We keep getting asked for a reducer between a small KF50 port and a larger ISO-K100 port, for pump lines and chambers in labs and process plants. I'd like our own, about 1,000 a year. It sees air or dry process gas, no wet halogens, from 1 bar down to 1e-8 mbar with the room's air outside, and gets baked at 150 °C. Helium leak rate must stay under 1e-9 mbar l/s. Powder settles in these lines, so people must be able to wash and wipe it clean through the ports.

The ports are fixed. KF50, ISO 2861: 75 mm outside, rim 3 mm thick, back sloped at 15°, recess 52.2 to 52.3 mm across and 2.5 deep for a 52.0 mm centering ring. ISO-K100, ISO 1609: 130 mm outside, 12 thick, recess 102.0 to 102.3 across and 4.5 deep for a 101.9 mm ring. Its back needs a claw track 2 mm deep, open from 115 to 125 mm diameter. Some customers use a bolted collar, so the edge also needs a round groove 3 wide and 1.5 deep, centred 4.5 mm from the seal face. Rings, clamps and claws are the customer's.

Keep it between 85 and 115 mm from seal face to seal face, so gloved hands can work both sets of clamps. Behind the small flange, stay within 57 mm diameter until 15 mm from its seal face, or the clamp won't close. Keep it under 1 kg, as it's often held up with one hand while the other fits the clamp. I want at least 110 l/s of air through it in molecular flow, entrance included. With the large end clamped down, it must take a 400 N sideways shove at the small port.

The designer's answer:

**What the air and the hand do to it**

The room's air puts 1 bar on the outside. Over the 62 mm or so that the small port's seal encloses, that is 0.1 MPa × π/4 × 62² = 0.3 kN on the small face. If the small port is blanked, the thrust reaching the large end of a 4 inch body is 0.1 × π/4 × 101.6² = 0.8 kN. The shove of 400 N acts up to about 100 mm above the large flange, so the large end sees some 40 N·m. These are small loads for steel. Leak tightness, flow and cleaning will shape this part more than strength does.

**Getting from 50 to 100 without a shelf**

For flow I use two working rules, in centimetres and l/s of air: an entrance passes 11.6 × its area, and a long tube passes 12.1 × d³/L. The two add as resistances in series.

The simplest body is a 2 inch tube that runs straight down to a plate in the large flange. With a 47.6 mm bore and the shortest allowed length of 85 mm, the tube passes 154 l/s and its entrance 206, so together 88. That misses 110. Turning it round, with a wide tube up to a plate near the small port, passes enough gas. But it leaves a flat shelf about 25 mm wide with a corner behind it, just where powder settles and a cloth reaches badly.

A cone has no shelf, whichever way up it is mounted. For a taper the tube rule becomes 12.1 × 2d₁²d₂²/((d₁ + d₂)L). With 47.2 mm at the narrowest point, 98.4 at the wide end and 102 mm of length, that gives 352 l/s. In series with the entrance's 203 it makes about 129 l/s.

The small end has to be 2 inch tube size. A 1½ inch end with the same wall has a bore of 34.9 mm, and would pass only about 73 l/s. Going larger is barely possible, because the sloped back of the KF flange runs in close to the tube. So the collars are 50.8 and 101.6 mm outside.

I set the length at 102 mm, within the band for hands. The cone's half-angle is then 19.4°. Stretching to 115 mm would cost flow and metal for nothing.

**One piece or three**

Turned whole from bar, this would start as 130 mm × 102 mm of steel, 10.7 kg, to leave under 1 kg. A casting risks pores, which are leak paths at 1e-9 mbar l/s. A cone rolled from sheet needs a lengthwise seam, which is one more weld to leak. I choose a seamless cone spun from a disc and two turned flanges, joined by two ring welds.

All three are stainless 304. It welds without filler, can be pickled and passivated, and goes bare into vacuum. Aluminium would be lighter, but its seal faces mark more easily under repeated clamping and wiping. With no wet halogens in the line, 316L isn't needed.

**The cone**

Spinning suits 1,000 a year: one mandrel, a disc of 2.5 mm sheet, and three stages with anneals between. It asks for a shape that opens one way, so the mandrel comes out, and for generous bends. The inside bend at the large end is R10, four times the sheet. The small end has R15 on the outside.

The mandrel sizes the inside. The outside comes off uneven, at 1.75 to 2.1 mm of wall, so it is turned to 1.6 in one chucking that also cuts both ends square. That makes the collars true enough for close sockets. A 3 mm wall would bring the whole reducer to just over 1 kg.

Is 1.6 mm enough? Even an endless tube of the large collar's size buckles only at E/(4(1 − ν²)) × (t/r)³, which is about 17 bar. Hoop stress is 0.1 × 50.8/(1.6 × cos 19.4°) = 3.4 MPa. The shove bends the large collar with 400 N × 95.5 mm over π × 50² × 1.6 mm³, or 3 MPa. The bends add some local stress, but 304 still has a yield of roughly 150 MPa at 150 °C.

**Welds that trap no gas**

A weld on the outside would leave a crevice open to the vacuum, which would bleed gas for days. So both welds run inside, and the socket gaps stay open to the room. Helium can then reach any flaw during the test.

Each collar sits in a socket 0.2 mm larger in diameter, so it is at most 0.1 mm off centre. Its end stops on a thin lip behind the port's recess. The torch melts lip and cone end together. The seams lie 3.7 mm behind the small seal face and 6.5 mm behind the large one, within easy reach through each port.

The small lip is 1.2 mm thick, so that it melts whole. It stands 0.2 mm into the cone's bore to serve as filler, which is why the narrowest point is 47.2 mm. The large lip is 2 mm thick and flush with the cone's 98.4 mm bore.

Welds shrink, and the recesses sit right beside them. I therefore turn the KF recess to its upper limit of 52.3 mm, and the ISO recess to 102.2. Each starts with 0.3 mm of play, on the diameter, round its centering ring.

**The flanges**

The KF flange is turned from hollow bar. Its face, recess, rim and slope are cut on the bar, and the parted ring then only gets its socket. It is 6 mm thick in all. The 15° back then runs out at 52.6 mm diameter, leaving 0.5 mm of wall round the socket's chamfered mouth. At 6.2 mm thick there would be practically no wall left.

The ISO flange starts as a ring cut from plate and is turned in two chuckings. The claw groove is milled last, with the part held by its finished rim, because our lathe has no face-grooving tool. The hub inside the groove is 111 mm, which leaves the claws 2 mm of radial room. The raised rim outside 125 mm keeps them from slipping off. Seal faces are finished with circular tool marks to Ra 0.8 µm, because a radial scratch would lead straight under the O-ring.

Nothing is bought in but stock.

**Putting it together**

Degrease, pickle and passivate the loose pieces, and rinse them. Lay the ISO flange in the jig, lower the cone into it and set the KF flange on top. The jig holds the seal faces parallel. Tack both joints before running either weld, then weld each end in one turn on a turntable, with argon purge. Cover the seal faces against scratches, clean the welds with a stainless brush, check length, recesses and flatness, test with helium, clean, cap and bag.

**Check against the brief**

- Port sizes: met as drawn, with the collar's edge groove 3 mm wide, 1.5 deep and 4.5 from the seal face. The KF recess is drawn at its upper limit, so its turning tolerance, still to be set, may only run downwards. The recesses must be measured after welding, to be tested.
- Length 85 to 115 mm: met, 102.
- Clamp room: met. The body stays under 57 mm until about 21 mm from the small seal face.
- Mass under 1 kg: met, 805 g.
- Flow of 110 l/s: met by calculation, about 129.
- Air pressure outside: met, with a buckling margin above 10.
- 400 N shove: met, about 3 MPa of bending in the cone and about 4 MPa of shear in the small weld (400/(π × 25 × 1.2)). With the air's thrust, the large weld's lip sees about as much ((800/(π × 100) + 38,200/(π × 50²))/2). Bending over its 1.7 mm overhang governs there, at up to about 19 MPa (7.4 N/mm × 1.7 × 6/2²), against a yield of roughly 150.
- 150 °C bake: met for the steel. The customer's seals must suit it.
- 1e-8 mbar and the helium leak rate: to be tested, the leak rate on every piece.
- Cleaning: met in shape; the only step between the recesses is the small weld's 0.2 mm.
- 1,000 a year: suits spinning, turning and a turntable weld.

Weak spots remain. The KF recess has only 0.1 mm to shrink before it leaves its band. The ring still enters beyond that, but the brief's size is then missed. If trial welds shrink it that far, the recess must be left smaller and finish-turned after welding. The 0.5 mm wall at the KF socket's mouth can be dented in handling before assembly, so the loose flanges must be kept apart in trays. The open socket gaps can hold pickling acid, and it can then burn the hands that pick the reducer up. So I have only the loose pieces pickled. The reducer must never be pickled once it is welded, and brushing the welds instead costs some handwork.

design.py (build123d, millimetres) builds the pieces and their assembly, and ends with product, the parts list, where each made piece names the folder of its shop programs. Its other words: bodies: what moves as one, the first standing still; joins: how the copies of a body hold; order: each copy with the way it comes from, and how far; part_of: the larger machine; yearly: how many are made in a year; spec: the ratings, loads, sizes and flows of such a product.

FILE: design.py
"""Conical vacuum reducer, KF50 to ISO-K100: a spun cone, TIG welded from inside into two turned flanges."""
from math import atan, radians, tan

from build123d import *


STEEL = "stainless steel 304"
LENGTH = 102  # seal face to seal face
EDGE_BREAK = 0.3
SOCKET_PLAY = 0.2  # on the diameter, round the turned collars; open to the air side

# ISO-K100 flange, ISO 1609
ISO_D = 130
ISO_THICK = 12
ISO_RECESS_D = 102.2  # takes the centering ring's lip of 101.9 after the weld has shrunk
ISO_RECESS_DEPTH = 4.5
ISO_LIP = 2  # weld lip between recess and socket: it stops the cone, and is fused to its end
HUB_D = 111  # leaves the standard's claw track, 115 to 125, free
CLAW_GROOVE_D = 125
CLAW_GROOVE_DEPTH = 2
RING_GROOVE_R = 1.5  # takes the retaining ring of a bolted collar
RING_GROOVE_Z = 4.5

# KF50 flange, ISO 2861
KF_D = 75
KF_RIM = 3
KF_TAPER = 15  # the back, on which the clamp rides
KF_THICK = 6
KF_RECESS_D = 52.3  # upper limit: takes the centering ring's lip of 52 after the weld has shrunk
KF_RECESS_DEPTH = 2.5
KF_BACK_D = KF_D - 2 * (KF_THICK - KF_RIM) / tan(radians(KF_TAPER))
KF_LIP = 1.2  # thin enough to melt whole with the cone's end, into one bead under the recess
BEAD_CROWN = 0.2  # the lip stands so far into the cone's bore, as the weld's filler
BEAD_R = 1

# Cone, with collars of 4 inch and 2 inch tube size: the inside is spun to size, the outside turned
WALL = 1.6
LARGE_D = 101.6
SMALL_D = 50.8
LARGE_COLLAR = 10.5
SMALL_COLLAR = 9
LARGE_BLEND_R = 10
SMALL_BLEND_R = 15
LARGE_BORE = LARGE_D - 2 * WALL
SMALL_BORE = SMALL_D - 2 * WALL
KF_BORE = SMALL_BORE - 2 * BEAD_CROWN
ISO_SOCKET_D = LARGE_D + SOCKET_PLAY
KF_SOCKET_D = SMALL_D + SOCKET_PLAY
ISO_SEAT = ISO_RECESS_DEPTH + ISO_LIP  # from the seal face to the cone's end
KF_SEAT = KF_RECESS_DEPTH + KF_LIP
CONE_LENGTH = LENGTH - ISO_SEAT - KF_SEAT
HALF_ANGLE = atan((LARGE_D - SMALL_D) / 2 / (CONE_LENGTH - LARGE_COLLAR - SMALL_COLLAR))
KNEE_SHIFT = WALL * tan(HALF_ANGLE / 2)  # the inside bends lie so much lower than the outside ones


def corners(sketch, *points):
    """The sketch's vertices at these (radius, height) points."""
    return [sketch.vertices().sort_by_distance(point)[0] for point in points]


def make_iso_flange():
    """The seal face lies on z = 0 and looks down."""
    rim, recess, socket = ISO_D / 2, ISO_RECESS_D / 2, ISO_SOCKET_D / 2
    hub, groove = HUB_D / 2, CLAW_GROOVE_D / 2
    with BuildPart() as flange:
        with BuildSketch(Plane.XZ) as section:
            Polygon((recess, 0), (rim, 0), (rim, ISO_THICK), (socket, ISO_THICK), (socket, ISO_SEAT),
                    (LARGE_BORE / 2, ISO_SEAT), (LARGE_BORE / 2, ISO_RECESS_DEPTH), (recess, ISO_RECESS_DEPTH), align=None)
            with Locations((hub, ISO_THICK)):
                Rectangle(groove - hub, CLAW_GROOVE_DEPTH, align=(Align.MIN, Align.MAX), mode=Mode.SUBTRACT)
            with Locations((rim, RING_GROOVE_Z)):
                Circle(RING_GROOVE_R, mode=Mode.SUBTRACT)
            on_rim = section.vertices().group_by(Axis.X)[-1]
            on_faces = corners(section, (recess, 0), (socket, ISO_THICK), (hub, ISO_THICK), (groove, ISO_THICK))
            chamfer(on_rim + on_faces, EDGE_BREAK)
        revolve(axis=Axis.Z)
    return flange.part


def make_cone():
    """The large end lies on z = 0."""
    low, high = LARGE_COLLAR, CONE_LENGTH - SMALL_COLLAR
    low_out, high_out = (LARGE_D / 2, low), (SMALL_D / 2, high)
    low_in, high_in = (LARGE_BORE / 2, low - KNEE_SHIFT), (SMALL_BORE / 2, high - KNEE_SHIFT)
    with BuildPart() as cone:
        with BuildSketch(Plane.XZ) as section:
            Polygon((LARGE_BORE / 2, 0), (LARGE_D / 2, 0), low_out, high_out,
                    (SMALL_D / 2, CONE_LENGTH), (SMALL_BORE / 2, CONE_LENGTH), high_in, low_in, align=None)
            fillet(corners(section, low_in), LARGE_BLEND_R)
            fillet(corners(section, low_out), LARGE_BLEND_R + WALL)
            fillet(corners(section, high_out), SMALL_BLEND_R)
            fillet(corners(section, high_in), SMALL_BLEND_R + WALL)
        revolve(axis=Axis.Z)
    return cone.part


def make_kf_flange():
    """The seal face lies on z = 0 and looks up."""
    rim, recess, socket = KF_D / 2, KF_RECESS_D / 2, KF_SOCKET_D / 2
    bead = (KF_BORE / 2, -KF_RECESS_DEPTH)
    with BuildPart() as flange:
        with BuildSketch(Plane.XZ) as section:
            Polygon((rim, 0), (recess, 0), (recess, -KF_RECESS_DEPTH), bead, (KF_BORE / 2, -KF_SEAT),
                    (socket, -KF_SEAT), (socket, -KF_THICK), (KF_BACK_D / 2, -KF_THICK), (rim, -KF_RIM), align=None)
            fillet(corners(section, bead), BEAD_R)
            chamfer(corners(section, (rim, 0), (recess, 0), (socket, -KF_THICK)), EDGE_BREAK)
            fillet(corners(section, (rim, -KF_RIM)), EDGE_BREAK)
        revolve(axis=Axis.Z)
    return flange.part


if __name__ == "__main__":
    assembly = Compound(children=[
        Location((0, 0, 0)) * make_iso_flange(),  # ISO flange-1
        Location((0, 0, ISO_SEAT)) * make_cone(),  # Cone-1
        Location((0, 0, LENGTH)) * make_kf_flange(),  # KF flange-1
    ])

product = {
    "name": "Conical vacuum reducer, KF50 to ISO-K100",
    "yearly": 1000,
    "pieces": {
        "ISO flange": {"folder": "iso_flange", "material": STEEL, "finish": "stainless"},
        "Cone": {"folder": "cone", "material": STEEL, "finish": "satin stainless"},
        "KF flange": {"folder": "kf_flange", "material": STEEL, "finish": "stainless"},
    },
    "bodies": {"reducer": ["ISO flange-1", "Cone-1", "KF flange-1"]},
    # TIG without filler, all round on the vacuum side; no bead outside, so no gas is trapped
    "joins": [["Cone-1", "ISO flange-1", "weld"], ["KF flange-1", "Cone-1", "weld"]],
    # All three pieces are clamped in a jig and tacked before either weld is run
    "order": [
        {"put": ["ISO flange-1"]},
        {"put": ["Cone-1"], "from": [0, 0, 1], "travel": 20},
        {"put": ["KF flange-1"], "from": [0, 0, 1], "travel": 20},
    ],
    "part_of": "vacuum line",
    "spec": {
        "size": [ISO_D, ISO_D, LENGTH],
        "grams": 805,
        "mates": [["KF flange-1", "KF50 flange", [0, 0, LENGTH], [0, 0, 1]],
                  ["ISO flange-1", "ISO-K100 flange", [0, 0, 0], [0, 0, -1]]],
        "vacuum": ["ISO flange-1", "Cone-1", "KF flange-1"],
        "mbar": 1e-8,
        "bake_c": 150,
        "range_c": [-20, 150],
        # Air or process gas is pumped through either way, at up to 1 bar under the room's pressure
        "flows": [{"of": "vacuum", "bar": -1, "in": [0, 0, LENGTH - KF_SEAT], "out": [0, 0, ISO_SEAT], "bore": 47}],
        "loads": [{"in": "Cone-1", "bar": -1},
                  {"on": "KF flange-1", "newtons": 300, "way": [0, 0, -1]},  # the air's thrust on the small port
                  {"on": "KF flange-1", "newtons": 400, "way": [1, 0, 0]}],  # a hand's full push from the side
    },
}
